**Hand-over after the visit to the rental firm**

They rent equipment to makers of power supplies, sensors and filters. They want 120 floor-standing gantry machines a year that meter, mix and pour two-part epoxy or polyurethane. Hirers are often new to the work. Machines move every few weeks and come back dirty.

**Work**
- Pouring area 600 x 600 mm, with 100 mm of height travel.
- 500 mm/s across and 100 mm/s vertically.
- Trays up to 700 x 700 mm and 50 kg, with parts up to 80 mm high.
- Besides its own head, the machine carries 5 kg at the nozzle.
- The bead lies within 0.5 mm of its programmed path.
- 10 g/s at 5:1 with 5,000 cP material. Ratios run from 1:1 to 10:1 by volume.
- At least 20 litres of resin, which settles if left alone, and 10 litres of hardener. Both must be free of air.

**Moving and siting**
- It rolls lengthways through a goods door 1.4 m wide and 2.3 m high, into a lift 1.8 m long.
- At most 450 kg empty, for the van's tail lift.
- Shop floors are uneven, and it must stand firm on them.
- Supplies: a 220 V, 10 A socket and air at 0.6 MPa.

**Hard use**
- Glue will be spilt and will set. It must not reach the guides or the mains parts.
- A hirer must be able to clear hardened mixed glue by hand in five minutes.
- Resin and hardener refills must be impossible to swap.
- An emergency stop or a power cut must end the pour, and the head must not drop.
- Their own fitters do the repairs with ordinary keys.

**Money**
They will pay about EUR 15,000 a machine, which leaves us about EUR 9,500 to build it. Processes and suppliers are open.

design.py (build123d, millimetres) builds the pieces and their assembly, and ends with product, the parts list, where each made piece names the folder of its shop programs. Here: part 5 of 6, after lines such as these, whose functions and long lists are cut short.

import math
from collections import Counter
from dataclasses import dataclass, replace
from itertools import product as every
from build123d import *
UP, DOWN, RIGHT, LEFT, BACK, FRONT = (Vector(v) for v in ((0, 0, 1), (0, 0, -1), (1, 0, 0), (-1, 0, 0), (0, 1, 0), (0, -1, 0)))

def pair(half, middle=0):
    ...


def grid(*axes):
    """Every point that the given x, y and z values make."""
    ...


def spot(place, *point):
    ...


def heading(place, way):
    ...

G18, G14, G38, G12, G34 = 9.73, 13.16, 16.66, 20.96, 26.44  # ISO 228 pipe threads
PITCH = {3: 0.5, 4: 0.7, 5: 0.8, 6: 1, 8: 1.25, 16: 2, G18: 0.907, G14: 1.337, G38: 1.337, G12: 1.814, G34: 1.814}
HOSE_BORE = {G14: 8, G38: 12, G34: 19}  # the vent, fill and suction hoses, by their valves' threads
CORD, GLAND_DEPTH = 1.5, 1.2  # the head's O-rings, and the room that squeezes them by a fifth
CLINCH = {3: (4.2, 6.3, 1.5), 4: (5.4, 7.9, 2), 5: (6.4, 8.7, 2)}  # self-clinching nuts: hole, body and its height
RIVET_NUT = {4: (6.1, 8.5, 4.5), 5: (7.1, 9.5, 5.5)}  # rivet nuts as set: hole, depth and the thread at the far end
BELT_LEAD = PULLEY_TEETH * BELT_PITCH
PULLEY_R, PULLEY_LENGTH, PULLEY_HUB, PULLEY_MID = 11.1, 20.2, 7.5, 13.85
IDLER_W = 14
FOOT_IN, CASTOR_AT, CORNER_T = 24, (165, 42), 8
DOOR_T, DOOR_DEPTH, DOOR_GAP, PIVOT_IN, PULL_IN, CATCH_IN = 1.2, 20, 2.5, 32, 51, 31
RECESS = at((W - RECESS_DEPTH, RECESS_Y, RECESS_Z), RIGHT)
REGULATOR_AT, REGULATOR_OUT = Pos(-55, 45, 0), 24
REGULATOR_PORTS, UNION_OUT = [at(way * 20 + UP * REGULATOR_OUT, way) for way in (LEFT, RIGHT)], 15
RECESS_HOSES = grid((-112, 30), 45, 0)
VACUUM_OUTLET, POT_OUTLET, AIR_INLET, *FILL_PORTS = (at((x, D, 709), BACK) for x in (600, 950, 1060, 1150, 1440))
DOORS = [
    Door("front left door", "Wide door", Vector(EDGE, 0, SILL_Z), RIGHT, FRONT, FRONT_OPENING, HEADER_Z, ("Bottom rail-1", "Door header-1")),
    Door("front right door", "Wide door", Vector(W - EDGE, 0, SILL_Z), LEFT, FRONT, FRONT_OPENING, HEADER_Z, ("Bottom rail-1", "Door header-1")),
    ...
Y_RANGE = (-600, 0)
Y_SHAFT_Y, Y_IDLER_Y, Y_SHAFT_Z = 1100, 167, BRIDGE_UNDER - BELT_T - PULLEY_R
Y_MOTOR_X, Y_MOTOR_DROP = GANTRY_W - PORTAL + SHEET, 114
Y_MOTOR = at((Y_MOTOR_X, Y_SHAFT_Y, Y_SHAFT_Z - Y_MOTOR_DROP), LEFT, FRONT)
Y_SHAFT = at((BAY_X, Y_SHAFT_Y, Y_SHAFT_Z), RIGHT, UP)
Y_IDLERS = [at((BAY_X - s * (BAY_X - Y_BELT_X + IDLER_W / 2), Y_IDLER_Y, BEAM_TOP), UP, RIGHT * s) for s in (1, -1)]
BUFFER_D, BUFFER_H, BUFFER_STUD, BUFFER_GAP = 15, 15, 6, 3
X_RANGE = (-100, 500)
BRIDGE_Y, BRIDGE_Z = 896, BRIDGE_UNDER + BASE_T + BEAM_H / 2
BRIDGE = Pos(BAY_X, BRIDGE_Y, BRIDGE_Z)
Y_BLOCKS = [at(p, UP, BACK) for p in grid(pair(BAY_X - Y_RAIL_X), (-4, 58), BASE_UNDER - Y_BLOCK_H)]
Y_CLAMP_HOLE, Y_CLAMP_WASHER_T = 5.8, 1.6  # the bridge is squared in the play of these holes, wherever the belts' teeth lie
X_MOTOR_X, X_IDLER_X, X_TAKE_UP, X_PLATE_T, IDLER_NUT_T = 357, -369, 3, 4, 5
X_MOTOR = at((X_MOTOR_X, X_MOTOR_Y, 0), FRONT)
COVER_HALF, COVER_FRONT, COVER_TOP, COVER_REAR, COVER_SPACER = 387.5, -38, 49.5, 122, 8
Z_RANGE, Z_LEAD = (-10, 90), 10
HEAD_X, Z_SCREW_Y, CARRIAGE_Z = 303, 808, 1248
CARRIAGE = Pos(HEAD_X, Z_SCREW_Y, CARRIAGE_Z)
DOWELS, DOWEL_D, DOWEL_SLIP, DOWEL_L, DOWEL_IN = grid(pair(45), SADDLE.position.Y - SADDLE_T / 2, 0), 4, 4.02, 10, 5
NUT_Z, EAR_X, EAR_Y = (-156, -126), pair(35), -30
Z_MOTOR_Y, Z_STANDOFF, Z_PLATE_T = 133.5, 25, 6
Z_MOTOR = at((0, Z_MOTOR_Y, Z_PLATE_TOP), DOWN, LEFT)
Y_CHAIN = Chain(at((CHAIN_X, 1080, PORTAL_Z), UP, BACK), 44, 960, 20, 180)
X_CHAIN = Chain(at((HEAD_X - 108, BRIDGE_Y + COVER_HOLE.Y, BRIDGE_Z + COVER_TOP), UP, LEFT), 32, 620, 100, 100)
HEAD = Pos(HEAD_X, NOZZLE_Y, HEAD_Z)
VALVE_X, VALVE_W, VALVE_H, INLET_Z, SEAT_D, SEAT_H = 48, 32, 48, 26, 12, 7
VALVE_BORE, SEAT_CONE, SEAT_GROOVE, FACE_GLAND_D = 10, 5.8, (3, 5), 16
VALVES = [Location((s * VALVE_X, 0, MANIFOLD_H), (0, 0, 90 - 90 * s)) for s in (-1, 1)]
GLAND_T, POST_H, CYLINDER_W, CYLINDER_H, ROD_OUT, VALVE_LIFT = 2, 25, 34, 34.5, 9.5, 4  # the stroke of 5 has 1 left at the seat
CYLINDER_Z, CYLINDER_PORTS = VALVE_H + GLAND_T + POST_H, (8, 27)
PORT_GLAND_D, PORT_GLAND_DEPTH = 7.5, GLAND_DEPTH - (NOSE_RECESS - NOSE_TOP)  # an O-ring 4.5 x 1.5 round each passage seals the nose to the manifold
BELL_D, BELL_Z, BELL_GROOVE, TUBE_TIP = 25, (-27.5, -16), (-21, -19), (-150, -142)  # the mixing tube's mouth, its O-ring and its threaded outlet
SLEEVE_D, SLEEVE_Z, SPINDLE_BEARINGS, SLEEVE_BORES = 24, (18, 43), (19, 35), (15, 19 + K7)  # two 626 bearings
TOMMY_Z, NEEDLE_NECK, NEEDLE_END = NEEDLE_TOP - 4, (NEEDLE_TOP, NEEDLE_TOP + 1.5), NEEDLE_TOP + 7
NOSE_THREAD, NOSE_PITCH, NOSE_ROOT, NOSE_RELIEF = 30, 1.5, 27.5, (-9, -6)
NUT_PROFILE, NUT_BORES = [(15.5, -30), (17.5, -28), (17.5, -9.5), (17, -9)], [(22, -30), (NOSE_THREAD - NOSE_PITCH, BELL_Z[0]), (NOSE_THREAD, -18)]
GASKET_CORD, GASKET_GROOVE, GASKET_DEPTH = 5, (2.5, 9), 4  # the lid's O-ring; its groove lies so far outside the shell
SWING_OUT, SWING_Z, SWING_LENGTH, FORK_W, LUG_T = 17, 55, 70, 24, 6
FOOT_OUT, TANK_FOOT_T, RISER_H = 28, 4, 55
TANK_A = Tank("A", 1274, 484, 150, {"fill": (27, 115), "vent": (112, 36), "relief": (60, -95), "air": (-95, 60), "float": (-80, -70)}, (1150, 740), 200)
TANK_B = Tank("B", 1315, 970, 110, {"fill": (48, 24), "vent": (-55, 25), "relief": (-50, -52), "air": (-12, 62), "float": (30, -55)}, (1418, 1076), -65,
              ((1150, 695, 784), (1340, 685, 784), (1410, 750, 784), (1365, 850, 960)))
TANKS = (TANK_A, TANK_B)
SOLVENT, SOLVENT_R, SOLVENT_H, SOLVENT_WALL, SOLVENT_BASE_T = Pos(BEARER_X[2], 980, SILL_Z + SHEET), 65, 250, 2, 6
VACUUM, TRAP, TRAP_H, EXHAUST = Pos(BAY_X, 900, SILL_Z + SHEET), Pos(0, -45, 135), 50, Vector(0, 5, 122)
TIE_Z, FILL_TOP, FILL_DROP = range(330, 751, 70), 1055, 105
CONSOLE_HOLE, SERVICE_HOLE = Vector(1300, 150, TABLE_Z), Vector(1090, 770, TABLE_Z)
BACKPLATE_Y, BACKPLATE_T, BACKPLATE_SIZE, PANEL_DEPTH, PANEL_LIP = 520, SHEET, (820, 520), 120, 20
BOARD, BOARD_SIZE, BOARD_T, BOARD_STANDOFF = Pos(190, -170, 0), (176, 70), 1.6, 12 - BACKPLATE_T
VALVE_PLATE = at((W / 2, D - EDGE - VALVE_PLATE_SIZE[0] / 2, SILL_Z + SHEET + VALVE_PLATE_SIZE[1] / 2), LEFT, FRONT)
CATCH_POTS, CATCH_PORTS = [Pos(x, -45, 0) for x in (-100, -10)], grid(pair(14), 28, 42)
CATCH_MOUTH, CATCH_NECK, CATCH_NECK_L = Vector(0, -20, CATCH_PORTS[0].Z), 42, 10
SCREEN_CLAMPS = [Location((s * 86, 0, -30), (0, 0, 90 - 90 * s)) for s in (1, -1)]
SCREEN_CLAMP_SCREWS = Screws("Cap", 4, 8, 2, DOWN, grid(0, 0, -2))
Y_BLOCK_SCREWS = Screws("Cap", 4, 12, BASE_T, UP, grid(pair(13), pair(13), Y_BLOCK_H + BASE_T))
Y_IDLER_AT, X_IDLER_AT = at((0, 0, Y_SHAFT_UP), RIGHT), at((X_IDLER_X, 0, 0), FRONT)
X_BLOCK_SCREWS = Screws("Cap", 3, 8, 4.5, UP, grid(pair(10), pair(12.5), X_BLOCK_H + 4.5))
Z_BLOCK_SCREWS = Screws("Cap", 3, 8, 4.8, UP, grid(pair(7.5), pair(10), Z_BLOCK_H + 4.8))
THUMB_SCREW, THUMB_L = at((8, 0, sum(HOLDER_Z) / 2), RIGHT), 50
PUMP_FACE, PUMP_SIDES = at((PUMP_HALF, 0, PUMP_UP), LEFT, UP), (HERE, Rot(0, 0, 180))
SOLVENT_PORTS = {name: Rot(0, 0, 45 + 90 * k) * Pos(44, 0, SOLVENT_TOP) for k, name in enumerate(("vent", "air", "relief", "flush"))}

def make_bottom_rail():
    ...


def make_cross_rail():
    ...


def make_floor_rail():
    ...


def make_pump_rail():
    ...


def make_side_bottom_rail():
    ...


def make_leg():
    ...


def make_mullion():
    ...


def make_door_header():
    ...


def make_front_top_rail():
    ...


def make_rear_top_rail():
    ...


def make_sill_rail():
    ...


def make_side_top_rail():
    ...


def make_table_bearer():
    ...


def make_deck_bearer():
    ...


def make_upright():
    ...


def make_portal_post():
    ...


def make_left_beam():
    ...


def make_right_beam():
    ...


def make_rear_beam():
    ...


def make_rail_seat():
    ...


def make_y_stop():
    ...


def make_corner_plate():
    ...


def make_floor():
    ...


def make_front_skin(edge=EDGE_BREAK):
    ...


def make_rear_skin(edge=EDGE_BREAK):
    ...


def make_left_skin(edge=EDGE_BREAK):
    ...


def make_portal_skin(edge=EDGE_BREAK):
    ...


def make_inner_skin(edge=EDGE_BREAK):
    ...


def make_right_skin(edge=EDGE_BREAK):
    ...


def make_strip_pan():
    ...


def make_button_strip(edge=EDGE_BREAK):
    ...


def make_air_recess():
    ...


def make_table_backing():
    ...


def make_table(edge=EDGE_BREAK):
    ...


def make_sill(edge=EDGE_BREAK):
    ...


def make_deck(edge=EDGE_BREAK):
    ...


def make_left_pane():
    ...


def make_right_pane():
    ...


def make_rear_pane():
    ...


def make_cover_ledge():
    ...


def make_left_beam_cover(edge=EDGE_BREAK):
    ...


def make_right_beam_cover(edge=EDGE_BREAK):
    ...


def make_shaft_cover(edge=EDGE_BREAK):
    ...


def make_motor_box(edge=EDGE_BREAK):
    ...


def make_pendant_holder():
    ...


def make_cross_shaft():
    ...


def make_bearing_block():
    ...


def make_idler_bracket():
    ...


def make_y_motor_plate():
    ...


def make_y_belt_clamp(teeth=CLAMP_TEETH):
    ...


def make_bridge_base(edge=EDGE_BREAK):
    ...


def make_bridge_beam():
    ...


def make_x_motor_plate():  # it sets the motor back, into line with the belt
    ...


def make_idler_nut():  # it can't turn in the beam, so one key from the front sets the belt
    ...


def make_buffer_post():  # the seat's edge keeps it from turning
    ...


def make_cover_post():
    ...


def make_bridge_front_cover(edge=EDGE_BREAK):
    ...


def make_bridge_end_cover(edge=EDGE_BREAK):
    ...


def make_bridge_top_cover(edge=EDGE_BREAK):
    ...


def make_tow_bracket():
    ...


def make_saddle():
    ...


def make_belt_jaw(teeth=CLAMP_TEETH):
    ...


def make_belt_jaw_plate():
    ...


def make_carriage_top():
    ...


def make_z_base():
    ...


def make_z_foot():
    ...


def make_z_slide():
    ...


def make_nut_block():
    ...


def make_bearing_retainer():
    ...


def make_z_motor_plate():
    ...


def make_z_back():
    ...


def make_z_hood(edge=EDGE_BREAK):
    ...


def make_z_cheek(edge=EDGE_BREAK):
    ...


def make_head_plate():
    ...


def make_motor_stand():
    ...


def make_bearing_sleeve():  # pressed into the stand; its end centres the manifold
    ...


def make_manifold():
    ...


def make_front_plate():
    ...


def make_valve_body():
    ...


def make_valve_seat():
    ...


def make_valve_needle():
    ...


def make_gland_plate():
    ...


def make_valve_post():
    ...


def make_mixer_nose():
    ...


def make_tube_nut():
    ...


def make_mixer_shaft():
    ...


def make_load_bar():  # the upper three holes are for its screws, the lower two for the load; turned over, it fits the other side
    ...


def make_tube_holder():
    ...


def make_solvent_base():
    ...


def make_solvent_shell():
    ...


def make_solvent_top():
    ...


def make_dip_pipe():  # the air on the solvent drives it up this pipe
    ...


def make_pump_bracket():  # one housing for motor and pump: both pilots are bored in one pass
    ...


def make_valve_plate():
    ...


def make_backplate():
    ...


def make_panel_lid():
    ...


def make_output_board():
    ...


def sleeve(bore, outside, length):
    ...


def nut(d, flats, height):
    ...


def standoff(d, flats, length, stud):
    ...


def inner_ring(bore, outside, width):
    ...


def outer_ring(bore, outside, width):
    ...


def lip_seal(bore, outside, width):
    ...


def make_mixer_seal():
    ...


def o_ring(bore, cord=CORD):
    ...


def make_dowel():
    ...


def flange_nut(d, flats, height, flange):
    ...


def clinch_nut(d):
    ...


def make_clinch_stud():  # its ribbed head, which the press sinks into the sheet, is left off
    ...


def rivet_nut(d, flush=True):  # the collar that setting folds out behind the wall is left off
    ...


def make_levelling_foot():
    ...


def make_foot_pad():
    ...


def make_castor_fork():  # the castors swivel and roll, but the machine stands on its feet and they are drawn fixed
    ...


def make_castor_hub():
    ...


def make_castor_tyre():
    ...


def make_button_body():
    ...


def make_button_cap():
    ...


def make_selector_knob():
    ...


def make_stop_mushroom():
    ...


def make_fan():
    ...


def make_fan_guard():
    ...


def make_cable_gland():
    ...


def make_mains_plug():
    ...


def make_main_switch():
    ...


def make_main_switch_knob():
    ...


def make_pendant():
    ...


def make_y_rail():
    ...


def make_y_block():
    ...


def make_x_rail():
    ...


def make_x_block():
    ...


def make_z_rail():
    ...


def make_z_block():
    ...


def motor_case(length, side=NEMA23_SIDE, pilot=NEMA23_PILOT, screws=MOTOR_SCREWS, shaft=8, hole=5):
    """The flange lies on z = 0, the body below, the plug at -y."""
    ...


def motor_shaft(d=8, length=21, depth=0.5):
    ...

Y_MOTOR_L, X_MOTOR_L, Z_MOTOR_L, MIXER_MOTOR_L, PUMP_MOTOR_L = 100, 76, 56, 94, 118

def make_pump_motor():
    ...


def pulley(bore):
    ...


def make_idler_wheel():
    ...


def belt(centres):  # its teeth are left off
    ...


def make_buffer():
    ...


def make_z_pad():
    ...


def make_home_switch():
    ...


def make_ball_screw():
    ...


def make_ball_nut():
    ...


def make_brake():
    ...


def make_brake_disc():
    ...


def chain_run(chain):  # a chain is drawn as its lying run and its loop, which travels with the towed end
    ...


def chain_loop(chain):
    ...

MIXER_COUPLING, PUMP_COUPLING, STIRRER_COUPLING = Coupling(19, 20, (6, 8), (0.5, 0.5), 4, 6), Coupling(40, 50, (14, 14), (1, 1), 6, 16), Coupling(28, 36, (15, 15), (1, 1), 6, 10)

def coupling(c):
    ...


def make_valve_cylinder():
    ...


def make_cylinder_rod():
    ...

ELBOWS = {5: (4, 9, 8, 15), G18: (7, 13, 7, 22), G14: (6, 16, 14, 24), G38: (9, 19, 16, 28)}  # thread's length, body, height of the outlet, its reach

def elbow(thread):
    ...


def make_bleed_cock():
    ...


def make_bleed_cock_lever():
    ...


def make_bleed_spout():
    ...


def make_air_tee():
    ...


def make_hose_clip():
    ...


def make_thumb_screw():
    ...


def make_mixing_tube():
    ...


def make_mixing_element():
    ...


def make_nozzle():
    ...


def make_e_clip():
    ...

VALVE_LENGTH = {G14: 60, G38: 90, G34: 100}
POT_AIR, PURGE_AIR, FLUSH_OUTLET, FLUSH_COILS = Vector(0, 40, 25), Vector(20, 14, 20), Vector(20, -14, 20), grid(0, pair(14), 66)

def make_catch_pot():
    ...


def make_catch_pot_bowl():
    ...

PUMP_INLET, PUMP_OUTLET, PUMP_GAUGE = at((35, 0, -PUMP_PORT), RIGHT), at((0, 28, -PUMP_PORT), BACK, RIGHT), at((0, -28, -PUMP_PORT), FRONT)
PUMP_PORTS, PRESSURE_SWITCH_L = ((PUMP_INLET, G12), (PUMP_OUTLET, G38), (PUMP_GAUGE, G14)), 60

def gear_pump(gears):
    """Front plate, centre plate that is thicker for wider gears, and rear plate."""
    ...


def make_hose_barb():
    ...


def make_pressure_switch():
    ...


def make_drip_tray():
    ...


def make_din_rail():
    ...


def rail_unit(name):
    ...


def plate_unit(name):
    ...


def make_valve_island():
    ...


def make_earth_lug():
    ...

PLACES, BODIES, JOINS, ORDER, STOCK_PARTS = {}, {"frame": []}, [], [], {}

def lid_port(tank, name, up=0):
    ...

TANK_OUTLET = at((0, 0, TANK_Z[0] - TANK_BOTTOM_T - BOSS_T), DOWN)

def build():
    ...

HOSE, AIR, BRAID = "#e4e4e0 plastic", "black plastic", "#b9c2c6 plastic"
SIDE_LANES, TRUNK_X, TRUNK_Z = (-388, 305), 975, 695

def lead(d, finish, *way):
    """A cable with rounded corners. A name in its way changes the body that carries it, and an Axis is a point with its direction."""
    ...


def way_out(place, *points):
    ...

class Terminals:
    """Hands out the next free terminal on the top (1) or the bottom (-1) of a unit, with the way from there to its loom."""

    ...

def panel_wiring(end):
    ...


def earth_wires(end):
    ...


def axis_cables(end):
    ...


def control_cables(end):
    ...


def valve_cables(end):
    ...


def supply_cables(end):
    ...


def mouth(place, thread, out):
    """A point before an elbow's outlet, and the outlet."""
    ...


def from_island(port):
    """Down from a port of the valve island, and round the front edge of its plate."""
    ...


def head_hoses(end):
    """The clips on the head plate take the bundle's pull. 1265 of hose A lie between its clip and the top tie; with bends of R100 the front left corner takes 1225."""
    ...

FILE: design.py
def cabinet_hoses(end):
    def to_regulator(k):
        hole, port = RECESS_HOSES[k], spot(REGULATOR_AT * REGULATOR_PORTS[k], 0, 0, UNION_OUT)
        return [spot(RECESS, p) for p in (hole + DOWN * 60, hole + UP * REGULATOR_OUT, port)]

    def to_pot(port, fitting, point, way):
        start, (before, collet) = from_island(port), (spot(SOLVENT * SOLVENT_PORTS[fitting], point + way * out) for out in (40, 0))
        return lead(6, AIR, *start, (before.X, start[-1].Y, start[-1].Z), before, collet)

    def outdoors(start, way, port):
        before, tail = way_out(port, (0, 0, -90), (0, 0, -32))
        corner = start + way * 90
        return lead(HOSE_BORE[G14] + 4, BRAID, start, corner, (tail.X, corner.Y, tail.Z), before, tail)

    inlet, supply, vacuum = way_out(AIR_INLET, (0, 0, -32), (0, 0, -90)), from_island("supply"), from_island("vacuum")
    trap, high = spot(VACUUM * TRAP, 0, 0, TRAP_H), to_regulator(0)[0].Z
    hoses = [
        lead(6, AIR, *inlet, (TRUNK_X + 30, inlet[1].Y, high), (TRUNK_X + 30, to_regulator(0)[0].Y, high), *to_regulator(0)),
        lead(6, AIR, *supply, (TRUNK_X - 35, supply[-1].Y, supply[-1].Z), (TRUNK_X - 35, to_regulator(1)[0].Y, supply[-1].Z), *to_regulator(1)),
        to_pot("pot", "air", POT_AIR, BACK),
        to_pot("purge", "flush", PURGE_AIR, RIGHT),
        lead(6, HOSE, *vacuum[:2], (trap.X, trap.Y, vacuum[1].Z), trap),
        outdoors(spot(VACUUM, EXHAUST), BACK, VACUUM_OUTLET),
        outdoors(spot(SOLVENT * SOLVENT_PORTS["vent"], 0, 0, VALVE_LENGTH[G14]), UP, POT_OUTLET),
    ]
    for k, (tank, port, pot) in enumerate(zip(TANKS, FILL_PORTS, CATCH_POTS)):
        valve, hole = spot(tank.place * lid_port(tank, "fill"), 0, 0, VALVE_LENGTH[G38]), Vector(*tank.hose_hole, port.position.Z)
        drop = [hole + UP * FILL_DROP] if tank is TANK_B else []  # it bends low, under the deck's rear bearer
        hoses.append(lead(HOSE_BORE[G38] + 4, BRAID, valve, (valve.X, valve.Y, FILL_TOP), (hole.X, hole.Y, FILL_TOP), *drop, hole, spot(port, 0, 0, -32)))
        hoses.append(lead(HOSE_BORE[G34] + 6, BRAID, spot(tank.place * TANK_OUTLET, 0, 0, VALVE_LENGTH[G34]), spot(tank.pump * PUMP_FACE * PUMP_INLET, 0, 0, 40)))
        wet, dry = (spot(VALVE_PLATE * pot, p) for p in CATCH_PORTS[::1 - 2 * k])  # each tank's air and vacuum pass its own catch pot before they meet a valve
        hoses.append(lead(6, HOSE, Axis(from_island(f"tank {tank.name}")[0], DOWN), Axis(dry, DOWN)))
        hole, air = SERVICE_HOLE + Vector(-3, 10 * k - 5), mouth(tank.place * lid_port(tank, "air", RISER_H) * Rot(0, 0, tank.air_turn), G14, 50)
        turn = wet + UP * (95 - 20 * k)
        hoses.append(lead(6, HOSE, wet, turn, (turn.X, hole.Y, turn.Z), (hole.X, hole.Y, turn.Z), hole + UP * 70, *tank.air_way, *air))
    return hoses


def harness():
    end = Terminals()
    return [cable for group in (panel_wiring, axis_cables, control_cables, valve_cables, supply_cables, head_hoses, cabinet_hoses, earth_wires) for cable in group(end)]


# ==== Parts list

WHITE, BLUE, STAINLESS, BLACK = "#e6e9ec paint", "#1c7fd8 paint", "stainless steel", "black plastic"
ALUMINIUM, GOLD, ORANGE = "aluminium 6061-T6", "#d8a820 anodised aluminium", "#e0853a anodised aluminium"
O_RINGS = {"O ring": (FACE_GLAND_D - 2 * CORD, CORD), "Seat O ring": (SEAT_D - 2 * CORD, CORD), "Nose O ring": (BELL_D - 2 * CORD, CORD), "Port O ring": (PORT_GLAND_D - 2 * CORD, CORD),
           **{f"Gasket {tank.name}": (tank.gasket, GASKET_CORD) for tank in TANKS}}


def made(material, finish, names, **words):
    return {name: {"folder": name.lower().replace(" ", "_"), "material": material, "finish": finish, **words} for name in names.split(", ")}

def threads(d, points, way, depth, start=0, pitch=None, male=False):
    return [{"male": male, "d": d, "pitch": pitch or PITCH[d], "from": Vector(p) - way * start, "to": Vector(p) - way * (start + depth)} for p in points]


def thread(d, top, bottom, pitch=None, male=True):
    return threads(d, [(0, 0, top)], UP, top - bottom, pitch=pitch, male=male)


def tapped(screws, depth=None):
    return threads(screws.d, screws.points, screws.way, depth or screws.length - screws.grip + 0.7, screws.grip)


def bought(sold_as, *parts):
    """A unit's parts, each (name, material, finish, grams) and its threads."""
    return {name: {"bought": sold_as, "material": material, "finish": finish, "grams": grams, **({"threads": rest[0]} if rest else {})} for name, material, finish, grams, *rest in parts}


def stepper(name, sold_as, grams, shaft=13):
    return bought(sold_as, (name, "laminated steel", "black paint", grams), (name + " shaft", "steel", "ground steel", shaft))


def guide(axis, sold_as, rail_grams, block_grams, screws):
    return bought(sold_as, (f"{axis} rail", "bearing steel", "ground steel", rail_grams), (f"{axis} block", "bearing steel", "ground steel", block_grams, tapped(screws)))


def timing_belt(name, centres):
    length = 2 * centres + BELT_LEAD
    return {name: {"bought": f"timing belt HTD 3M, 9 wide, {length:g} long", "material": "rubber", "finish": "black rubber", "grams": round(0.022 * length)}}


def button(name, sold_as, collar, head):
    return bought(sold_as, (f"{name} body", "zinc", collar, 40, thread(22, 0, -22, 1)), (f"{name} head", "PC", head, 5))


def fitting(name, sold_as, size, finish, grams):
    return bought(sold_as, (name, "stainless steel" if finish == STAINLESS else "PBT", finish, grams, thread(size, 0, -ELBOWS[size][0])))


def valve_unit(name, size, label, grams):
    return bought(f"stainless ball valve {label} with union nut, hose {HOSE_BORE[size]}", (name, STAINLESS, STAINLESS, grams, thread(size, 0, -8)), (name + " lever", STAINLESS, "#2246c8 plastic", 20))


def parts_list():
    port_threads = [tapping for port, size in PUMP_PORTS for tapping in threads(size, [port.position], heading(port, UP), 11)]
    air_threads = [tapping for port in REGULATOR_PORTS for tapping in threads(G14, [port.position], heading(port, UP), 10)]
    return {
        **made("mild steel S235", WHITE, "Bottom rail, Cross rail, Floor rail, Pump rail, Side bottom rail, Leg, Mullion, Door header, Front top rail, Rear top rail, Sill rail, Side top rail"),
        **made("mild steel S235", WHITE, "Table bearer, Deck bearer, Upright, Portal post, Left beam, Right beam, Rear beam, Rail seat, Cover ledge"),
        **made("mild steel S235", WHITE, "Corner plate", threads=threads(16, [(FOOT_IN, FOOT_IN, CORNER_T / 2)], UP, CORNER_T)),
        **made("mild steel S235", "zinc steel", "Table backing, Bearing retainer, Idler nut"),
        **made("steel DC01", WHITE, "Floor, Front skin, Rear skin, Left skin, Portal skin, Inner skin, Right skin, Strip pan, Air recess, Valve plate, Pendant holder"),
        **made("steel DC01", WHITE, "Left beam cover, Right beam cover, Shaft cover, Bridge front cover, Bridge end cover, Bridge top cover, Tow bracket, Z back, Z hood, Z cheek"),
        **made("steel DC01", WHITE, "Console shell, Console left side, Console right side, Console back"),
        **made("steel DC01", BLUE, "Wide door, Side door, Button strip"),
        **made("galvanised steel DX51D", "zinc steel", "Backplate, Panel lid"),
        **made("stainless steel 304", STAINLESS, "Table, Sill, Deck, Motor box, Front plate, Gland plate, Swing lug, Tank foot, Stirrer pad, Stirrer shaft, Paddle"),
        **made("stainless steel 304", STAINLESS, "Shell A, Shell B, Bottom A, Bottom B, Band A, Band B, Flange A, Flange B, Lid A, Lid B, Solvent base, Outlet boss, Solvent shell, Solvent top, Dip pipe"),
        **made("stainless steel 303", STAINLESS, "Valve post, Mixer shaft, Bearing sleeve"),
        **made("stainless steel 303", STAINLESS, "Valve needle", threads=thread(4, NEEDLE_END, NEEDLE_NECK[1])),
        **made("stainless steel 303", STAINLESS, "Mixer nose", threads=thread(NOSE_THREAD, NOSE_RELIEF[0], BELL_Z[1], NOSE_PITCH)),
        **made("stainless steel 303", STAINLESS, "Tube nut", threads=thread(NOSE_THREAD, NUT_PROFILE[-1][1], NUT_BORES[-1][1], NOSE_PITCH, male=False)),
        **made("steel C45", "blackened steel", "Cross shaft"),
        **made("steel C45", "chrome", "Mast"),
        **made("acrylic", "clear", "Left pane, Rear pane"),
        **made("acrylic", "#5c6070 clear", "Right pane"),
        **made("PEEK", "#b9a585 plastic", "Valve seat"),
        **made("aluminium 6063-T6", "aluminium", "Bridge beam, Pump bracket"),
        **made(ALUMINIUM, "aluminium", "Bearing block, Idler bracket, Y motor plate, Y belt clamp, Bridge base, X motor plate, Cover post, Saddle, Belt jaw, Belt jaw plate"),
        **made(ALUMINIUM, "aluminium", "Carriage top, Z base, Z foot, Z slide, Nut block, Z motor plate, Y stop, Buffer post"),
        **made(ALUMINIUM, "black anodised aluminium", "Mast base"),
        **made(ALUMINIUM, GOLD, "Motor stand, Manifold, Valve body"),
        **made(ALUMINIUM, ORANGE, "Head plate, Tube holder, Load bar"),
        **made("FR4", "green", "Output board"),
        **STOCK_PARTS,
        **{name: bought(f"rivet nut M{d} with a {head} head, as set", (name, "steel", "zinc steel", grams, threads(d, [DOWN * RIVET_NUT[d][1]], DOWN, RIVET_NUT[d][2])))[name]
           for name, d, head, grams in (("Rivet nut", 5, "flat", 1.8), ("Flush rivet nut M4", 4, "reduced", 1), ("Flush rivet nut M5", 5, "reduced", 1.4))},
        **bought("flange nut M4, smooth, class 8, zinc plated", ("Flange nut M4", "steel", "zinc steel", 1.4, thread(4, 4.6, 0, male=False))),
        **bought("serrated flange nut M4, class 8, zinc plated", ("Serrated nut M4", "steel", "zinc steel", 1.4, thread(4, 4.6, 0, male=False))),
        **bought("push-on cap for a 16 mm rod", ("Mast cap", "rubber", "grey plastic", 1.2)),
        **{f"Clinch nut M{d}": {"bought": f"CLINCH M{d}"} for d in CLINCH},
        "Clinch stud": {"bought": "STUD M4x12"},
        **{f"Hardened clinch {name}": {"bought": size, "material": "hardened stainless steel 420", "finish": STAINLESS} for name, size in (("nut M5", "CLINCH M5"), ("stud", "STUD M4x12"))},  # the kinds for stainless sheet
        "Board standoff": {"bought": "STANDOFF M3x12"},
        "Washer": {"bought": "ISO7089 M5"},
        **bought("thick washer DIN 7349 M4, 4.3 x 12 x 1.6, zinc plated", ("Clamp washer", "steel", "zinc steel", 1.2)),
        "Foot nut": {"bought": "ISO4035 M16"},
        "Lock nut": {"bought": "ISO4035 M10x1"},
        "E clip": {"bought": "DIN6799 6"},
        **bought("headed clevis pin 8 x 28, grooved for an E-clip", ("Swing pin", STAINLESS, STAINLESS, 12)),
        **{name: {"bought": f"ORING {bore:g}x{cord:g}", "material": "rubber EPDM"} for name, (bore, cord) in O_RINGS.items()},
        "Dowel": {"bought": f"ISO2338 {DOWEL_D}x{DOWEL_L}"},
        "Z pad": {"bought": "FOOT 10x3"},
        **{f"Bearing {size} {ring} ring": {"bought": f"BEARING {size}"} for size in (6000, 608, 626) for ring in ("inner", "outer")},
        **bought("angular contact ball bearing 7000, 10 x 26 x 8", ("Bearing 7000 outer ring", "bearing steel", "ground steel", 14), ("Bearing 7000 inner ring", "bearing steel", "ground steel", 5)),
        **bought("levelling foot M16, 78 base with rubber pad", ("Levelling foot", "steel", "chrome", 420, thread(16, 135, 38)), ("Foot pad", "rubber", "black rubber", 30)),
        **bought("swivel castor, 65 x 30 polyurethane wheel on an iron core, 150 kg", ("Castor fork", "steel", "zinc steel", 300), ("Castor hub", "cast iron", "#b9b6ae paint", 370), ("Castor tyre", "polyurethane", "#a3202c plastic", 46)),
        **bought("steel spacer 5.3 x 8 x 4", ("Door pivot", "steel", "zinc steel", 0.9)),
        **bought("nylon spacer 8.4 x 14 x 1.5", ("Door washer", "PA6", "white plastic", 0.17)),
        **bought("snap-in recessed pull 42 x 106", ("Door pull", "ABS", "chrome", 18)),
        **bought("magnetic catch 40 N", ("Door catch", "ABS", "white plastic", 20)),
        **button("Green button", "push button 22 mm, green, 1 NO, 24 V 3 A", "chrome", "#0f7a55 plastic"),
        **button("Yellow button", "push button 22 mm, yellow, 1 NO, 24 V 3 A", "chrome", "#e89a18 plastic"),
        **button("Selector", "selector switch 22 mm, two positions, 24 V 3 A", "chrome", BLACK),
        **button("Stop button", "emergency stop button 22 mm, twist to release, 2 NC, 24 V 3 A", "#f0a020 plastic", "#d8283a plastic"),
        **bought("hexagon panel nut M22 x 1, 25 across flats", ("Ring nut M22", "brass", "nickel", 6, thread(22, 4, 0, 1, male=False))),
        **bought("fan 120 x 120 x 25, 24 V 4 W", ("Fan", "PBT", BLACK, 160)),
        **bought("wire fan guard 120", ("Fan guard", "steel", "chrome", 35)),
        **bought("filter regulator G1/4 with gauge and bracket, 1 MPa", ("Regulator", "aluminium", "black paint", 280, air_threads), ("Regulator bowl", "PC", "clear", 30), ("Gauge dial", "aluminium", "white paint", 3)),
        **bought("cable gland M16 x 1.5, cable 5 to 9 mm", ("Cable gland", "PA6", BLACK, 8, thread(16, 0, -8, 1.5))),
        **bought("gland lock nut M16 x 1.5", ("Gland nut", "PA6", BLACK, 2, thread(16, 4, 0, 1.5, male=False))),
        **bought("self-closing bulkhead coupling DN9, M22 x 1, hose 12", ("Bulkhead", STAINLESS, STAINLESS, 90, thread(22, 0, -12, 1))),
        **bought("self-closing bulkhead coupling DN7, keyed, M22 x 1, hose 12", ("Hardener bulkhead", STAINLESS, STAINLESS, 85, thread(22, 0, -12, 1))),
        **bought("bulkhead air plug DN5, M22 x 1, push-in for tube 6", ("Air inlet", "brass", "nickel", 85, thread(22, 0, -12, 1))),
        **bought("bulkhead exhaust with sintered silencer, M22 x 1, hose 8", ("Exhaust outlet", "brass", "brass", 95, thread(22, 0, -12, 1))),
        **bought("push-in fitting G1/4, tube 6, straight", ("Air union", "brass", "nickel", 22, thread(G14, 0, -8))),
        **bought("mains plug 250 V 10 A, earthed", ("Mains plug", "PVC", BLACK, 35)),
        **bought("cable tie 3.6 x 150", ("Cable tie", "PA6", "white plastic", 0.5)),
        **bought("teach pendant 24 V 3 W", ("Pendant", "ABS", BLACK, 450)),
        **bought("7 inch touchscreen 24 V 8 W", ("Touchscreen", "ABS", "#2c2e33 plastic", 520, tapped(SCREEN_CLAMP_SCREWS.moved(*SCREEN_CLAMPS), 8)), ("Screen glass", "glass", "#7d9bea plastic", 40)),
        **bought("panel clamp for a touchscreen", ("Screen clamp", "steel", "zinc steel", 20)),
        **bought("motor speed controller 60 x 100, 220 V, for 60 W", ("Speed controller", "ABS", "#dcdcd6 plastic", 240), ("Controller knobs", "ABS", BLACK, 8)),
        **bought("snap-in panel timer 48 x 48, 24 V 2 W", ("Panel meter", "ABS", BLACK, 110)),
        **bought("signal tower 50 mm with buzzer and folding foot, 24 V 5 W", ("Signal tower", "ABS", "#e3e0d6 plastic", 330), ("Green lens", "PC", "#1c8a3c plastic", 25), ("Amber lens", "PC", "#ffb020 plastic", 25), ("Red lens", "PC", "#e0301e plastic", 25)),
        **guide("Y", "profile rail and carriage 15, standard, 760 long, 11.4 kN", 1100, 180, Y_BLOCK_SCREWS),
        **guide("X", "profile rail and carriage miniature 15, standard, 730 long, 4.61 kN", 775, 60, X_BLOCK_SCREWS),
        **guide("Z", "profile rail and carriage miniature 12, standard, 175 long, 2.84 kN", 115, 34, Z_BLOCK_SCREWS),
        **stepper("Y motor", "NEMA stepper motor 23, 56 x 100, D shaft 8, 2.5 N m, 3 A", 1350),
        **stepper("X motor", "NEMA stepper motor 23, 56 x 76, D shaft 8, 1.9 N m, 2.8 A", 1040),
        **stepper("Z motor", "NEMA stepper motor 23, 56 x 56, D shaft 8, 1.2 N m, 2.8 A", 700),
        **stepper("Pump motor", "NEMA stepper motor 34, 86 x 118, D shaft 14, 8.5 N m, 6 A", 3700, 58),
        **stepper("Mixer motor", "brushless motor 57 x 94, D shaft 8, 48 V 100 W, 0.32 N m at 3000 rpm", 1000),
        **bought("timing pulley HTD 3M, 24 teeth, 9 mm belt, bore 8", ("Motor pulley", "aluminium 6061", "aluminium", 14, threads(4, [(8, 0, PULLEY_HUB / 2)], RIGHT, 4))),
        **bought("timing pulley HTD 3M, 24 teeth, 9 mm belt, bore 12", ("Shaft pulley", "aluminium 6061", "aluminium", 13, threads(4, [(10, 0, PULLEY_HUB / 2)], RIGHT, 4))),
        **bought("idler pulley HTD 3M, 24 teeth, on two sealed ball bearings, bore 5", ("Idler core", "bearing steel", "ground steel", 6), ("Idler wheel", "aluminium 6061", "aluminium", 14)),
        **timing_belt("Y belt", Y_SHAFT_Y - Y_IDLER_Y),
        **timing_belt("Y motor belt", Y_MOTOR_DROP),
        **timing_belt("X belt", X_MOTOR_X - X_IDLER_X),
        **timing_belt("Z belt", Z_MOTOR_Y),
        **bought("cable chain 18 x 44, radius 52, 1300 long, end links with brass M3 bushes and tie combs", ("Y chain run", "PA6-GF30", BLACK, 330), ("Y chain loop", "PA6-GF30", BLACK, 120, tapped(Y_CHAIN.towed.moved(Y_CHAIN.place.inverse()), 4))),
        **bought("cable chain 18 x 32, radius 52, 880 long, end links with brass M3 bushes and tie combs", ("X chain run", "PA6-GF30", BLACK, 180), ("X chain loop", "PA6-GF30", BLACK, 80, tapped(X_CHAIN.towed.moved(X_CHAIN.place.inverse()), 4))),
        **bought("rubber buffer 15 x 15, stud M4, 80 Shore A, 160 N/mm", ("Buffer", "rubber", "black rubber", 5, thread(4, 0, -BUFFER_STUD))),
        **bought("photoelectric home switch, diffuse, 24 V 20 mA", ("Home switch", "PBT", BLACK, 6)),
        **bought("ball screw and nut 12 x 10, thread 187 long, 4 kN", ("Ball screw", "bearing steel", "bright steel", 190, thread(10, 24.5, 18, 1)), ("Ball nut", "bearing steel", "grey steel", 130)),
        **bought("spring-applied brake 0.5 N m, 24 V 6 W, bore 8, 46 x 25", ("Brake", "steel", "black steel", 240), ("Brake disc", "steel", "grey steel", 15)),
        **bought("aluminium spacer 4.3 x 8 x 8", ("Cover spacer", "aluminium", "aluminium", 1)),
        **bought("hexagon standoff M5 x 25, male and female", ("Z standoff", "steel", "zinc steel", 10, thread(5, 0, -8) + thread(5, Z_STANDOFF, Z_STANDOFF - 10, male=False))),
        **{name: bought(sold_as, (name, material, material, grams, threads(c.screw, grid(c.outside / 2, 0, pair(c.screw_z)), RIGHT, (c.outside - c.bores[0]) / 2)))[name] for name, sold_as, c, material, grams in (
            ("Mixer coupling", "flexible shaft coupling 19 x 20, bores 6 and 8", MIXER_COUPLING, "aluminium", 13),
            ("Pump coupling", "jaw coupling 40 x 50, bores 14, 10 N m", PUMP_COUPLING, "aluminium", 140),
            ("Stirrer coupling", "rigid shaft coupling 28 x 36, bore 15", STIRRER_COUPLING, STAINLESS, 120))},
        **bought("compact air cylinder SDAJ 20 x 5, magnetic piston, adjustable stroke, inside thread M4", ("Valve cylinder", "aluminium", "aluminium", 120, threads(5, grid(CYLINDER_W / 2, 0, CYLINDER_PORTS), RIGHT, 5)), ("Cylinder rod", STAINLESS, STAINLESS, 9, thread(4, 8 - ROD_OUT, -ROD_OUT, male=False))),
        **bought("spring-energised pressure shaft seal 6 x 9 x 3, EPDM-filled PTFE jacket, 5 MPa", ("Mixer seal", "rubber EPDM", "black rubber", 0.2)),
        **bought("steel spacer 6.1 x 9 x 10", ("Bearing spacer", "steel", "bright steel", 2.7)),
        **bought("rod seal 6 x 14 x 5, EPDM", ("Rod seal", "rubber EPDM", "black rubber", 1)),
        **bought("pressure shaft seal 15 x 26 x 5, FKM with a PTFE lip, 0.5 MPa", ("Stirrer seal", "rubber FKM", "black rubber", 3)),
        **fitting("Air elbow", "push-in elbow M5, tube 4", 5, BLACK, 4),
        **fitting("Flush check valve", "elbow with check valve M5, tube 4, 3 MPa", 5, STAINLESS, 8),
        **bought("low banjo elbow G1/8 with bleed valve, compression nut for 10 mm, 3 MPa", ("Glue elbow", STAINLESS, STAINLESS, 30, thread(G18, 0, -ELBOWS[G18][0])), ("Bleed cock", STAINLESS, STAINLESS, 25), ("Bleed cock lever", "PBT", "#2246c8 plastic", 1), ("Bleed spout", "PBT", BLACK, 2)),
        **bought("push-in tee for 4 mm", ("Air tee", "PBT", "#1f3a78 plastic", 3)),
        **bought("P-clip 10, screw M4", ("Hose clip", STAINLESS, STAINLESS, 5)),
        **bought("knurled thumb screw M4 x 50", ("Thumb screw", STAINLESS, STAINLESS, 8, thread(4, THUMB_L, 0))),
        **fitting("Tank elbow", "push-in elbow G1/4, tube 6", G14, "white plastic", 15),
        **fitting("Pump elbow", "compression elbow G3/8, tube 10", G38, STAINLESS, 70),
        **bought("disposable dynamic mixer 13 mm, housing and rotor, bell 25, outlet M8 x 1, 3 MPa", ("Mixing tube", "PP", "clear", 10, thread(8, *TUBE_TIP[::-1], 1)), ("Mixing element", "acetal", "white plastic", 4)),
        **bought("dispensing nozzle M8 x 1, bore 5, 9 gauge tip", ("Nozzle", STAINLESS, STAINLESS, 9, thread(8, *TUBE_TIP[::-1], 1, male=False))),
        **bought("swing bolt DIN 444 M8 x 70", ("Swing bolt", STAINLESS, STAINLESS, 36, thread(8, SWING_LENGTH, SWING_LENGTH - 22))),
        **bought("conical stainless security nut M8, turned only by its own key", ("Lid nut", STAINLESS, STAINLESS, 23, thread(8, 14, 0, male=False))),
        **valve_unit("Vent valve", G14, "G1/4", 90),
        **valve_unit("Fill valve", G38, "G3/8", 190),
        **valve_unit("Outlet valve", G34, "G3/4", 420),
        **bought("extension nipple G1/4 x 55", ("Riser", STAINLESS, STAINLESS, 55, thread(G14, 0, -8) + thread(G14, RISER_H, RISER_H - 10, male=False))),
        **bought("adjustable relief valve G1/4, set to 0.1 MPa", ("Relief valve", "brass", "brass", 170, thread(G14, 0, -8)), ("Relief knob", "ABS", BLACK, 10)),
        **bought("float switch G1/4, 360 long, two floats for low and high level, 24 V", ("Float switch", STAINLESS, STAINLESS, 125, thread(G14, 12, 0))),
        **bought("screw plug G3/4", ("Filler plug", STAINLESS, STAINLESS, 90, thread(G34, 0, -10))),
        **bought("relief valve G1/4, sealed at 0.45 MPa", ("Pot relief valve", "brass", "brass", 170, thread(G14, 0, -8)), ("Pot relief knob", "ABS", BLACK, 10)),
        **bought("regulator G1/4, 0.35 MPa at most, with gauge, check valve and shut-off sleeve, tube 6", ("Pot regulator", "aluminium", "black paint", 160, thread(G14, 0, -8))),
        **bought("twin 2/2 solenoid valve for solvent and purge air, shut at rest, with check valves, potted coils 24 V 3 W, swivel G1/4, air tube 6, outlet tube 4", ("Flush valve", STAINLESS, STAINLESS, 380, thread(G14, 0, -8))),
        **bought("vacuum separator with a screw-on bowl of 0.35 litres, float shut-off and gauge -1 to 1.5 bar, tube 6", ("Catch pot", "aluminium", "aluminium", 300, threads(CATCH_NECK, [CATCH_MOUTH], FRONT, CATCH_NECK_L + 2, pitch=1.5)),
                 ("Catch pot bowl", "PP", "clear", 80, threads(CATCH_NECK, [CATCH_MOUTH], FRONT, CATCH_NECK_L, pitch=1.5, male=True))),
        **bought("induction gear motor 90 mm, 220 V 60 W, 25:1, 52 rpm, 8 N m", ("Stirrer motor", "aluminium", "#2f4270 paint", 3900), ("Stirrer motor shaft", STAINLESS, "ground steel", 80)),
        **bought("gear metering pump 6 cc a turn, relief valve at 3 MPa, 86 flange", ("Gear pump A", "tool steel", "ground steel", 2600, port_threads), ("Gear pump A shaft", "tool steel", "ground steel", 60)),
        **bought("gear metering pump 2.4 cc a turn, relief valve at 3 MPa, 86 flange", ("Gear pump B", "tool steel", "ground steel", 2200, port_threads), ("Gear pump B shaft", "tool steel", "ground steel", 60)),
        **bought("hose barb G1/2 with union nut, hose 19", ("Hose barb", STAINLESS, STAINLESS, 110, thread(G12, 0, -9))),
        **bought("pressure switch G1/4, flush diaphragm, set to 2.5 MPa, 24 V", ("Pressure switch", STAINLESS, STAINLESS, 110, thread(G14, 0, -9))),
        **bought("deep-drawn stainless pan GN 1/4, 20 deep", ("Drip tray", STAINLESS, STAINLESS, 350)),
        **bought("oil-free vacuum pump with a float trap on its intake, 220 V 120 W", ("Vacuum pump", "aluminium", "dark grey paint", 3200), ("Vacuum trap", "PC", "clear", 30)),
        **bought("DIN rail 35 x 7.5, 440 long", ("DIN rail", "steel", "zinc steel", 150)),
        **bought("main switch, two poles, 220 V 20 A, for a padlock, terminals shrouded", ("Main switch", "PA6 V0", "yellow plastic", 190), ("Main switch knob", "PA6 V0", "red plastic", 25)),
        **bought("circuit breaker, two poles, 220 V 10 A", ("Breaker", "PA6 V0", "white plastic", 220)),
        **bought("contactor 220 V 12 A, coil 24 V, with mirror contact", ("Contactor", "PA6 V0", "dark grey plastic", 350)),
        **bought("safety relay 24 V, manual reset, four contacts", ("Safety relay", "PA6 V0", "yellow plastic", 190)),
        **bought("installation relay 220 V 16 A, coil 24 V", ("Vacuum relay", "PA6 V0", "light grey plastic", 95)),
        **bought("PLC 24 V 10 W, 24 inputs, 24 outputs, two pulse axes", ("PLC", "ABS V0", "light grey plastic", 480)),
        **bought("row of terminal blocks with fuses, 4 mm2", ("Terminal row", "PA6 V0", "grey plastic", 160)),
        **bought("stepper driver 48 V 4.2 A, with ready output", ("Axis driver", "aluminium", "black paint", 280)),
        **bought("stepper driver 48 V 7.2 A", ("Pump driver", "aluminium", "black paint", 570)),
        **bought("brushless motor driver 48 V 5 A", ("Mixer driver", "aluminium", "black paint", 200)),
        **bought("three-axis dispensing motion controller 24 V 6 W", ("Motion card", "steel", "dark grey paint", 450)),
        **bought("enclosed power supply 220 V to 48 V 12.5 A, 600 W", ("Drive supply", "aluminium", "aluminium", 1100)),
        **bought("enclosed power supply 220 V to 24 V 6.5 A, 150 W", ("Logic supply", "aluminium", "aluminium", 480)),
        **bought("manifold with one 5/2 and four direct-acting 2/2 solenoid valves, spring return, 24 V 3 W each, check valves, push-in ports and a regulator set to 0.08 MPa", ("Valve island", "aluminium", "aluminium", 1100)),
        **bought("ring terminal M4, earth", ("Earth lug", "copper", "tin", 1)),
    }


# ==== Motion


def rotor(name, on, place, way=UP):
    return {"name": name, "type": "hinge", "on": on, "moves": name, "at": place.position, "axis": heading(place, way)}


def slide(name, on, moves, point, axis, reach):
    return {"name": name, "type": "slide", "on": on, "moves": moves, "at": point, "axis": axis, "range": reach}


def leaf_of(door):
    return BODIES[door.name][0]


def joints():
    return [
        slide("Y", "frame", "bridge", (BRIDGE * Y_BLOCKS[0]).position, BACK, Y_RANGE),
        slide("X", "bridge", "carriage", (HEAD_X, BRIDGE_Y, BRIDGE_Z), RIGHT, X_RANGE),
        slide("Z", "carriage", "head", spot(CARRIAGE, 0, 0, NUT_Z[1]), UP, Z_RANGE),
        rotor("Y shaft", "frame", Y_SHAFT),
        rotor("Y motor", "frame", Y_MOTOR, DOWN),
        *(rotor(f"Y idler {k + 1}", "frame", place * Y_IDLER_AT, way) for k, (place, way) in enumerate(zip(Y_IDLERS, (UP, DOWN)))),
        rotor("X motor", "bridge", BRIDGE * X_MOTOR),
        rotor("X idler", "bridge", BRIDGE * X_IDLER_AT),
        rotor("Z screw", "carriage", CARRIAGE),
        rotor("Z motor", "carriage", CARRIAGE * Z_MOTOR, DOWN),
        rotor("mixer", "head", HEAD),
        *(slide(f"valve {name}", "head", f"needle {name}", (HEAD * place).position, UP, (0, VALVE_LIFT)) for name, place in zip("AB", VALVES)),
        *(rotor(f"pump {tank.name}", "frame", tank.pump * PUMP_FACE) for tank in TANKS),
        rotor("stirrer", "frame", TANK_A.place),
        *({"name": door.name, "type": "hinge", "on": "frame", "moves": door.name, "at": door.pivot, "axis": door.toward.cross(door.outward), "range": (0, DOOR_SWING),
           "holds_by": [f"Door catch-{k + 1}", leaf_of(door)]} for k, door in enumerate(DOORS)),
    ]


DOOR_SWING = 180 - 2 * math.degrees(math.atan2(DOOR_DEPTH / 2, PIVOT_IN + DOOR_GAP))  # until the leaf meets its jamb


def couples():
    turn = -360 / BELT_LEAD  # degrees of a pulley for each mm of its belt's upper run
    return [
        {"follows": "Y shaft", "drive": "Y", "ratio": turn, "between": ["Shaft pulley-1", "Y belt clamp-1"], "belt": "Y belt-1"},  # the right belt pulls its clamp alike
        {"follows": "Y motor", "drive": "Y shaft", "between": ["Motor pulley-1", "Shaft pulley-2"], "belt": "Y motor belt-1"},
        {"follows": "Y idler 1", "drive": "Y shaft", "between": ["Idler wheel-1", "Shaft pulley-1"], "belt": "Y belt-1"},
        {"follows": "Y idler 2", "drive": "Y shaft", "between": ["Idler wheel-2", "Shaft pulley-3"], "belt": "Y belt-2"},
        {"follows": "X motor", "drive": "X", "ratio": turn, "between": ["Motor pulley-2", "Belt jaw-1"], "belt": "X belt-1"},
        {"follows": "X idler", "drive": "X motor", "between": ["Idler wheel-3", "Motor pulley-2"], "belt": "X belt-1"},
        {"follows": "Z screw", "drive": "Z", "ratio": -360 / Z_LEAD, "between": ["Ball screw-1", "Ball nut-1"], "unit": True},
        {"follows": "Z motor", "drive": "Z screw", "between": ["Motor pulley-4", "Motor pulley-3"], "belt": "Z belt-1"},
    ]


def drives():
    """Steppers are rated at under half their holding torque: 11.46 mm of pulley radius on X and Y, a lead of 10 on Z.

    At 10 g/s, 5:1 and 5000 cP, nozzle and mixer take 0.5 MPa, the head's A passages 0.4 and the hose 1.1: pump A turns 67 rpm against 2.0 MPa, and takes 2.4 N m.
    Either pressure switch stops both pumps at 2.5 MPa, before a relief valve opens at 3 and spoils the ratio; 3 MPa lifts a needle with 85 N.
    """
    return [
        {"joint": "Y", "by": ["Y motor-1", "Y motor shaft-1"], "rated": 100, "peak": 200, "speed": 500},
        {"joint": "X", "by": ["X motor-1", "X motor shaft-1"], "rated": 80, "peak": 155, "speed": 500},
        {"joint": "Z", "by": ["Z motor-1", "Z motor shaft-1"], "rated": 300, "peak": 640, "speed": 100, "brake": True},
        {"joint": "mixer", "by": ["Mixer motor-1", "Mixer motor shaft-1"], "rated": 0.3, "peak": 0.6, "speed": 12000},
        {"joint": "stirrer", "by": ["Stirrer motor-1", "Stirrer motor shaft-1"], "rated": 8, "peak": 10, "speed": 310},
        *({"joint": f"pump {name}", "by": [f"Pump motor-{k}", f"Pump motor shaft-{k}"], "rated": 4, "peak": 8, "speed": 900} for k, name in enumerate("AB", 1)),
        *({"joint": f"valve {name}", "by": [f"Valve cylinder-{k}", f"Cylinder rod-{k}"], "rated": 110, "peak": 132, "speed": 50} for k, name in enumerate("AB", 1)),  # at 0.5 MPa; one solenoid works both
    ]


def show():
    def pour(k, **goal):
        return {"move": {**goal, "mixer": 1440 * k, "pump A": 480 * k, "pump B": 240 * k, "stirrer": 300 * (k + 1)}, "seconds": 1.2, "steady": True}

    return [
        {"move": {"Z": 70, "Y": -520, "X": -40, "stirrer": 200}, "seconds": 1.7},
        {"move": {"Z": 5, "valve A": VALVE_LIFT, "valve B": VALVE_LIFT, "stirrer": 300}, "seconds": 1.1},
        pour(1, X=440),
        pour(2, Y=-150),
        pour(3, X=-40),
        {"move": {"Z": 70, "valve A": 0, "valve B": 0}, "seconds": 1.1},
        {"move": {"Z": 0, "Y": 0, "X": 0}, "seconds": 1.1},
    ]


def copies(name, shape):
    return [place * shape for place in PLACES[name]]


if __name__ == "__main__":
    build()
    assembly = Compound(children=[
        *copies("Bottom rail", make_bottom_rail()),  # Bottom rail
        *copies("Cross rail", make_cross_rail()),  # Cross rail
        *copies("Floor rail", make_floor_rail()),  # Floor rail
        *copies("Pump rail", make_pump_rail()),  # Pump rail
        *copies("Side bottom rail", make_side_bottom_rail()),  # Side bottom rail
        *copies("Corner plate", make_corner_plate()),  # Corner plate
        *copies("Leg", make_leg()),  # Leg
        *copies("Mullion", make_mullion()),  # Mullion
        *copies("Floor", make_floor()),  # Floor
        *copies("Valve plate", make_valve_plate()),  # Valve plate
        *copies("Clinch stud", make_clinch_stud()),  # Clinch stud
        *copies("Door header", make_door_header()),  # Door header
        *copies("Front top rail", make_front_top_rail()),  # Front top rail
        *copies("Rear top rail", make_rear_top_rail()),  # Rear top rail
        *copies("Upright", make_upright()),  # Upright
        *copies("Sill rail", make_sill_rail()),  # Sill rail
        *copies("Side top rail", make_side_top_rail()),  # Side top rail
        *copies("Table bearer", make_table_bearer()),  # Table bearer
        *copies("Deck bearer", make_deck_bearer()),  # Deck bearer
        *copies("Portal post", make_portal_post()),  # Portal post
        *copies("Left beam", make_left_beam()),  # Left beam
        *copies("Right beam", make_right_beam()),  # Right beam
        *copies("Rear beam", make_rear_beam()),  # Rear beam
        *copies("Rail seat", make_rail_seat()),  # Rail seat
        *copies("Front skin", make_front_skin()),  # Front skin
        *copies("Cover ledge", make_cover_ledge()),  # Cover ledge
        *copies("Strip pan", make_strip_pan()),  # Strip pan
        *copies("Clinch nut M3", clinch_nut(3)),  # Clinch nut M3
        *copies("Inner skin", make_inner_skin()),  # Inner skin
        *copies("Left skin", make_left_skin()),  # Left skin
        *copies("Portal skin", make_portal_skin()),  # Portal skin
        *copies("Right skin", make_right_skin()),  # Right skin
        *copies("Air recess", make_air_recess()),  # Air recess
        *copies("Rear skin", make_rear_skin()),  # Rear skin
        *copies("Flush rivet nut M4", rivet_nut(4)),  # Flush rivet nut M4
        *copies("Flush rivet nut M5", rivet_nut(5)),  # Flush rivet nut M5
        *copies("Rivet nut", rivet_nut(5, flush=False)),  # Rivet nut
        *copies("Backplate", make_backplate()),  # Backplate
        *copies("Panel lid", make_panel_lid()),  # Panel lid
        *copies("Main switch", make_main_switch()),  # Main switch
        *copies("Main switch knob", make_main_switch_knob()),  # Main switch knob
        *copies("Clinch nut M4", clinch_nut(4)),  # Clinch nut M4
        *copies("Board standoff", sleeve(3, CLINCH[3][0], BACKPLATE_T + BOARD_STANDOFF)),  # Board standoff
        *copies("DIN rail", make_din_rail()),  # DIN rail
        *copies("Axis driver", plate_unit("Axis driver")),  # Axis driver
        *copies("Pump driver", plate_unit("Pump driver")),  # Pump driver
        *copies("Mixer driver", plate_unit("Mixer driver")),  # Mixer driver
        *copies("Motion card", plate_unit("Motion card")),  # Motion card
        *copies("Drive supply", plate_unit("Drive supply")),  # Drive supply
        *copies("Logic supply", plate_unit("Logic supply")),  # Logic supply
        *copies("Output board", make_output_board()),  # Output board
        *copies("Valve island", make_valve_island()),  # Valve island
        *copies("Catch pot", make_catch_pot()),  # Catch pot
        *copies("Catch pot bowl", make_catch_pot_bowl()),  # Catch pot bowl
        *copies("Earth lug", make_earth_lug()),  # Earth lug
        *copies("Serrated nut M4", flange_nut(4, 7, 4.6, 10)),  # Serrated nut M4
        *copies("Breaker", rail_unit("Breaker")),  # Breaker
        *copies("Contactor", rail_unit("Contactor")),  # Contactor
        *copies("Safety relay", rail_unit("Safety relay")),  # Safety relay
        *copies("Vacuum relay", rail_unit("Vacuum relay")),  # Vacuum relay
        *copies("PLC", rail_unit("PLC")),  # PLC
        *copies("Terminal row", rail_unit("Terminal row")),  # Terminal row
        *copies("Cable gland", make_cable_gland()),  # Cable gland
        *copies("Gland nut", nut(16, 22, 4)),  # Gland nut
        *copies("Mains plug", make_mains_plug()),  # Mains plug
        *copies("Pendant holder", make_pendant_holder()),  # Pendant holder
        *copies("Pendant", make_pendant()),  # Pendant
        *copies("Fan", make_fan()),  # Fan
        *copies("Fan guard", make_fan_guard()),  # Fan guard
        *copies("Button strip", make_button_strip()),  # Button strip
        *copies("Selector body", make_button_body()),  # Selector body
        *copies("Selector head", make_selector_knob()),  # Selector head
        *copies("Ring nut M22", nut(22, 25, 4)),  # Ring nut M22
        *copies("Green button body", make_button_body()),  # Green button body
        *copies("Green button head", make_button_cap()),  # Green button head
        *copies("Stop button body", make_button_body()),  # Stop button body
        *copies("Stop button head", make_stop_mushroom()),  # Stop button head
        *copies("Yellow button body", make_button_body()),  # Yellow button body
        *copies("Yellow button head", make_button_cap()),  # Yellow button head
        *copies("Drip tray", make_drip_tray()),  # Drip tray
        *copies("Pump bracket", make_pump_bracket()),  # Pump bracket
        *copies("Pump motor", make_pump_motor()),  # Pump motor
        *copies("Pump motor shaft", motor_shaft(14, 37, 1)),  # Pump motor shaft
        *copies("Pump coupling", coupling(PUMP_COUPLING)),  # Pump coupling
        *copies("Gear pump A", gear_pump(40)),  # Gear pump A
        *copies("Gear pump A shaft", motor_shaft(14, 37, 1)),  # Gear pump A shaft
        *copies("Hose barb", make_hose_barb()),  # Hose barb
        *copies("Pump elbow", elbow(G38)),  # Pump elbow
        *copies("Pressure switch", make_pressure_switch()),  # Pressure switch
        *copies("Gear pump B", gear_pump(22)),  # Gear pump B
        *copies("Gear pump B shaft", motor_shaft(14, 37, 1)),  # Gear pump B shaft
        *copies("Castor fork", make_castor_fork()),  # Castor fork
        *copies("Castor hub", make_castor_hub()),  # Castor hub
        *copies("Castor tyre", make_castor_tyre()),  # Castor tyre
        *copies("Levelling foot", make_levelling_foot()),  # Levelling foot
        *copies("Foot pad", make_foot_pad()),  # Foot pad
        *copies("Foot nut", nut(16, 24, 8)),  # Foot nut
        *copies("Table backing", make_table_backing()),  # Table backing
        *copies("Table", make_table()),  # Table
        *copies("Sill", make_sill()),  # Sill
        *copies("Deck", make_deck()),  # Deck
        *copies("Clinch nut M5", clinch_nut(5)),  # Clinch nut M5
        *copies("Hardened clinch nut M5", clinch_nut(5)),  # Hardened clinch nut M5
        *copies("Hardened clinch stud", make_clinch_stud()),  # Hardened clinch stud
        *copies("Y rail", make_y_rail()),  # Y rail
        *copies("Y block", make_y_block()),  # Y block
        *copies("Buffer", make_buffer()),  # Buffer
        *copies("Y stop", make_y_stop()),  # Y stop
        *copies("Buffer post", make_buffer_post()),  # Buffer post
        *copies("Y motor plate", make_y_motor_plate()),  # Y motor plate
        *copies("Y motor", motor_case(Y_MOTOR_L)),  # Y motor
        *copies("Y motor shaft", motor_shaft()),  # Y motor shaft
        *copies("Motor pulley", pulley(8)),  # Motor pulley
        *copies("Cross shaft", make_cross_shaft()),  # Cross shaft
        *copies("Shaft pulley", pulley(12)),  # Shaft pulley
        *copies("Bearing block", make_bearing_block()),  # Bearing block
        *copies("Bearing 6000 outer ring", outer_ring(10, 26, 8)),  # Bearing 6000 outer ring
        *copies("Bearing 6000 inner ring", inner_ring(10, 26, 8)),  # Bearing 6000 inner ring
        *copies("Idler bracket", make_idler_bracket()),  # Idler bracket

        *copies("Idler core", sleeve(5.1, 10, IDLER_W)),  # Idler core
        *copies("Idler wheel", make_idler_wheel()),  # Idler wheel
        *copies("Washer", sleeve(5.3, 10, 1)),  # Washer
        *copies("Clamp washer", sleeve(4.3, 12, Y_CLAMP_WASHER_T)),  # Clamp washer
        *copies("Y belt", belt(Y_SHAFT_Y - Y_IDLER_Y)),  # Y belt
        *copies("Y motor belt", belt(Y_MOTOR_DROP)),  # Y motor belt
        *copies("Home switch", make_home_switch()),  # Home switch
        *copies("Left pane", make_left_pane()),  # Left pane
        *copies("Flange nut M4", flange_nut(4, 7, 4.6, 10)),  # Flange nut M4
        *copies("Right pane", make_right_pane()),  # Right pane
        *copies("Rear pane", make_rear_pane()),  # Rear pane
        *copies("Motor box", make_motor_box()),  # Motor box
        *copies("Shaft cover", make_shaft_cover()),  # Shaft cover
        *copies("Bridge beam", make_bridge_beam()),  # Bridge beam
        *copies("X rail", make_x_rail()),  # X rail
        *copies("X block", make_x_block()),  # X block
        *copies("Idler nut", make_idler_nut()),  # Idler nut
        *copies("Saddle", make_saddle()),  # Saddle
        *copies("Dowel", make_dowel()),  # Dowel
        *copies("Belt jaw", make_belt_jaw()),  # Belt jaw
        *copies("Belt jaw plate", make_belt_jaw_plate()),  # Belt jaw plate
        *copies("Bridge base", make_bridge_base()),  # Bridge base
        *copies("X motor plate", make_x_motor_plate()),  # X motor plate
        *copies("X motor", motor_case(X_MOTOR_L)),  # X motor
        *copies("X motor shaft", motor_shaft()),  # X motor shaft
        *copies("X belt", belt(X_MOTOR_X - X_IDLER_X)),  # X belt
        *copies("Cover post", make_cover_post()),  # Cover post
        *copies("Y belt clamp", make_y_belt_clamp()),  # Y belt clamp
        *copies("Cover spacer", sleeve(4.3, 8, COVER_SPACER)),  # Cover spacer
        *copies("Bridge top cover", make_bridge_top_cover()),  # Bridge top cover
        *copies("Bridge front cover", make_bridge_front_cover()),  # Bridge front cover
        *copies("Bridge end cover", make_bridge_end_cover()),  # Bridge end cover
        *copies("Z base", make_z_base()),  # Z base
        *copies("Z rail", make_z_rail()),  # Z rail
        *copies("Z block", make_z_block()),  # Z block
        *copies("Z slide", make_z_slide()),  # Z slide
        *copies("Nut block", make_nut_block()),  # Nut block
        *copies("Ball nut", make_ball_nut()),  # Ball nut
        *copies("Ball screw", make_ball_screw()),  # Ball screw
        *copies("Carriage top", make_carriage_top()),  # Carriage top
        *copies("Bearing 7000 outer ring", outer_ring(10, 26, 8)),  # Bearing 7000 outer ring
        *copies("Bearing 7000 inner ring", inner_ring(10, 26, 8)),  # Bearing 7000 inner ring
        *copies("Bearing retainer", make_bearing_retainer()),  # Bearing retainer
        *copies("Z pad", make_z_pad()),  # Z pad
        *copies("Lock nut", nut(10, 16, 5)),  # Lock nut
        *copies("Z foot", make_z_foot()),  # Z foot
        *copies("Bearing 608 outer ring", outer_ring(8, 22, 7)),  # Bearing 608 outer ring
        *copies("Bearing 608 inner ring", inner_ring(8, 22, 7)),  # Bearing 608 inner ring
        *copies("E clip", make_e_clip()),  # E clip
        *copies("Z standoff", standoff(5, 8, Z_STANDOFF, 8)),  # Z standoff
        *copies("Z motor plate", make_z_motor_plate()),  # Z motor plate
        *copies("Z motor", motor_case(Z_MOTOR_L)),  # Z motor
        *copies("Z motor shaft", motor_shaft()),  # Z motor shaft
        *copies("Z belt", belt(Z_MOTOR_Y)),  # Z belt
        *copies("Brake", make_brake()),  # Brake
        *copies("Brake disc", make_brake_disc()),  # Brake disc
        *copies("Z back", make_z_back()),  # Z back
        *copies("Z hood", make_z_hood()),  # Z hood
        *copies("Z cheek", make_z_cheek()),  # Z cheek
        *copies("Head plate", make_head_plate()),  # Head plate
        *copies("Hose clip", make_hose_clip()),  # Hose clip
        *copies("Manifold", make_manifold()),  # Manifold
        *copies("Front plate", make_front_plate()),  # Front plate
        *copies("Mixer seal", make_mixer_seal()),  # Mixer seal
        *copies("Flush check valve", elbow(5)),  # Flush check valve
        *copies("Valve body", make_valve_body()),  # Valve body
        *copies("Rod seal", lip_seal(6, 14, 5)),  # Rod seal
        *copies("Gland plate", make_gland_plate()),  # Gland plate
        *copies("Valve post", make_valve_post()),  # Valve post
        *copies("Valve cylinder", make_valve_cylinder()),  # Valve cylinder
        *copies("Cylinder rod", make_cylinder_rod()),  # Cylinder rod
        *copies("Valve needle", make_valve_needle()),  # Valve needle
        *copies("Valve seat", make_valve_seat()),  # Valve seat
        *copies("O ring", o_ring(*O_RINGS["O ring"])),  # O ring
        *copies("Seat O ring", o_ring(*O_RINGS["Seat O ring"])),  # Seat O ring
        *copies("Nose O ring", o_ring(*O_RINGS["Nose O ring"])),  # Nose O ring
        *copies("Glue elbow", elbow(G18)),  # Glue elbow
        *copies("Bleed cock", make_bleed_cock()),  # Bleed cock
        *copies("Bleed cock lever", make_bleed_cock_lever()),  # Bleed cock lever
        *copies("Bleed spout", make_bleed_spout()),  # Bleed spout
        *copies("Air elbow", elbow(5)),  # Air elbow
        *copies("Bearing sleeve", make_bearing_sleeve()),  # Bearing sleeve
        *copies("Bearing spacer", sleeve(6.1, 9, SPINDLE_BEARINGS[1] - SPINDLE_BEARINGS[0] - 6)),  # Bearing spacer
        *copies("Motor stand", make_motor_stand()),  # Motor stand
        *copies("Bearing 626 outer ring", outer_ring(6, 19, 6)),  # Bearing 626 outer ring
        *copies("Bearing 626 inner ring", inner_ring(6, 19, 6)),  # Bearing 626 inner ring
        *copies("Mixer shaft", make_mixer_shaft()),  # Mixer shaft
        *copies("Mixer coupling", coupling(MIXER_COUPLING)),  # Mixer coupling
        *copies("Mixer motor", motor_case(MIXER_MOTOR_L)),  # Mixer motor
        *copies("Mixer motor shaft", motor_shaft()),  # Mixer motor shaft
        *copies("Port O ring", o_ring(*O_RINGS["Port O ring"])),  # Port O ring
        *copies("Mixer nose", make_mixer_nose()),  # Mixer nose
        *copies("Mixing tube", make_mixing_tube()),  # Mixing tube
        *copies("Mixing element", make_mixing_element()),  # Mixing element
        *copies("Tube nut", make_tube_nut()),  # Tube nut
        *copies("Tube holder", make_tube_holder()),  # Tube holder
        *copies("Load bar", make_load_bar()),  # Load bar
        *copies("Thumb screw", make_thumb_screw()),  # Thumb screw
        *copies("Nozzle", make_nozzle()),  # Nozzle
        *copies("Air tee", make_air_tee()),  # Air tee
        *copies("Left beam cover", make_left_beam_cover()),  # Left beam cover
        *copies("Right beam cover", make_right_beam_cover()),  # Right beam cover
        *copies("Tow bracket", make_tow_bracket()),  # Tow bracket
        *copies("Y chain run", chain_run(Y_CHAIN)),  # Y chain run
        *copies("Y chain loop", chain_loop(Y_CHAIN)),  # Y chain loop
        *copies("X chain run", chain_run(X_CHAIN)),  # X chain run
        *copies("X chain loop", chain_loop(X_CHAIN)),  # X chain loop
        *copies("Solvent base", make_solvent_base()),  # Solvent base
        *copies("Solvent shell", make_solvent_shell()),  # Solvent shell
        *copies("Solvent top", make_solvent_top()),  # Solvent top
        *copies("Dip pipe", make_dip_pipe()),  # Dip pipe
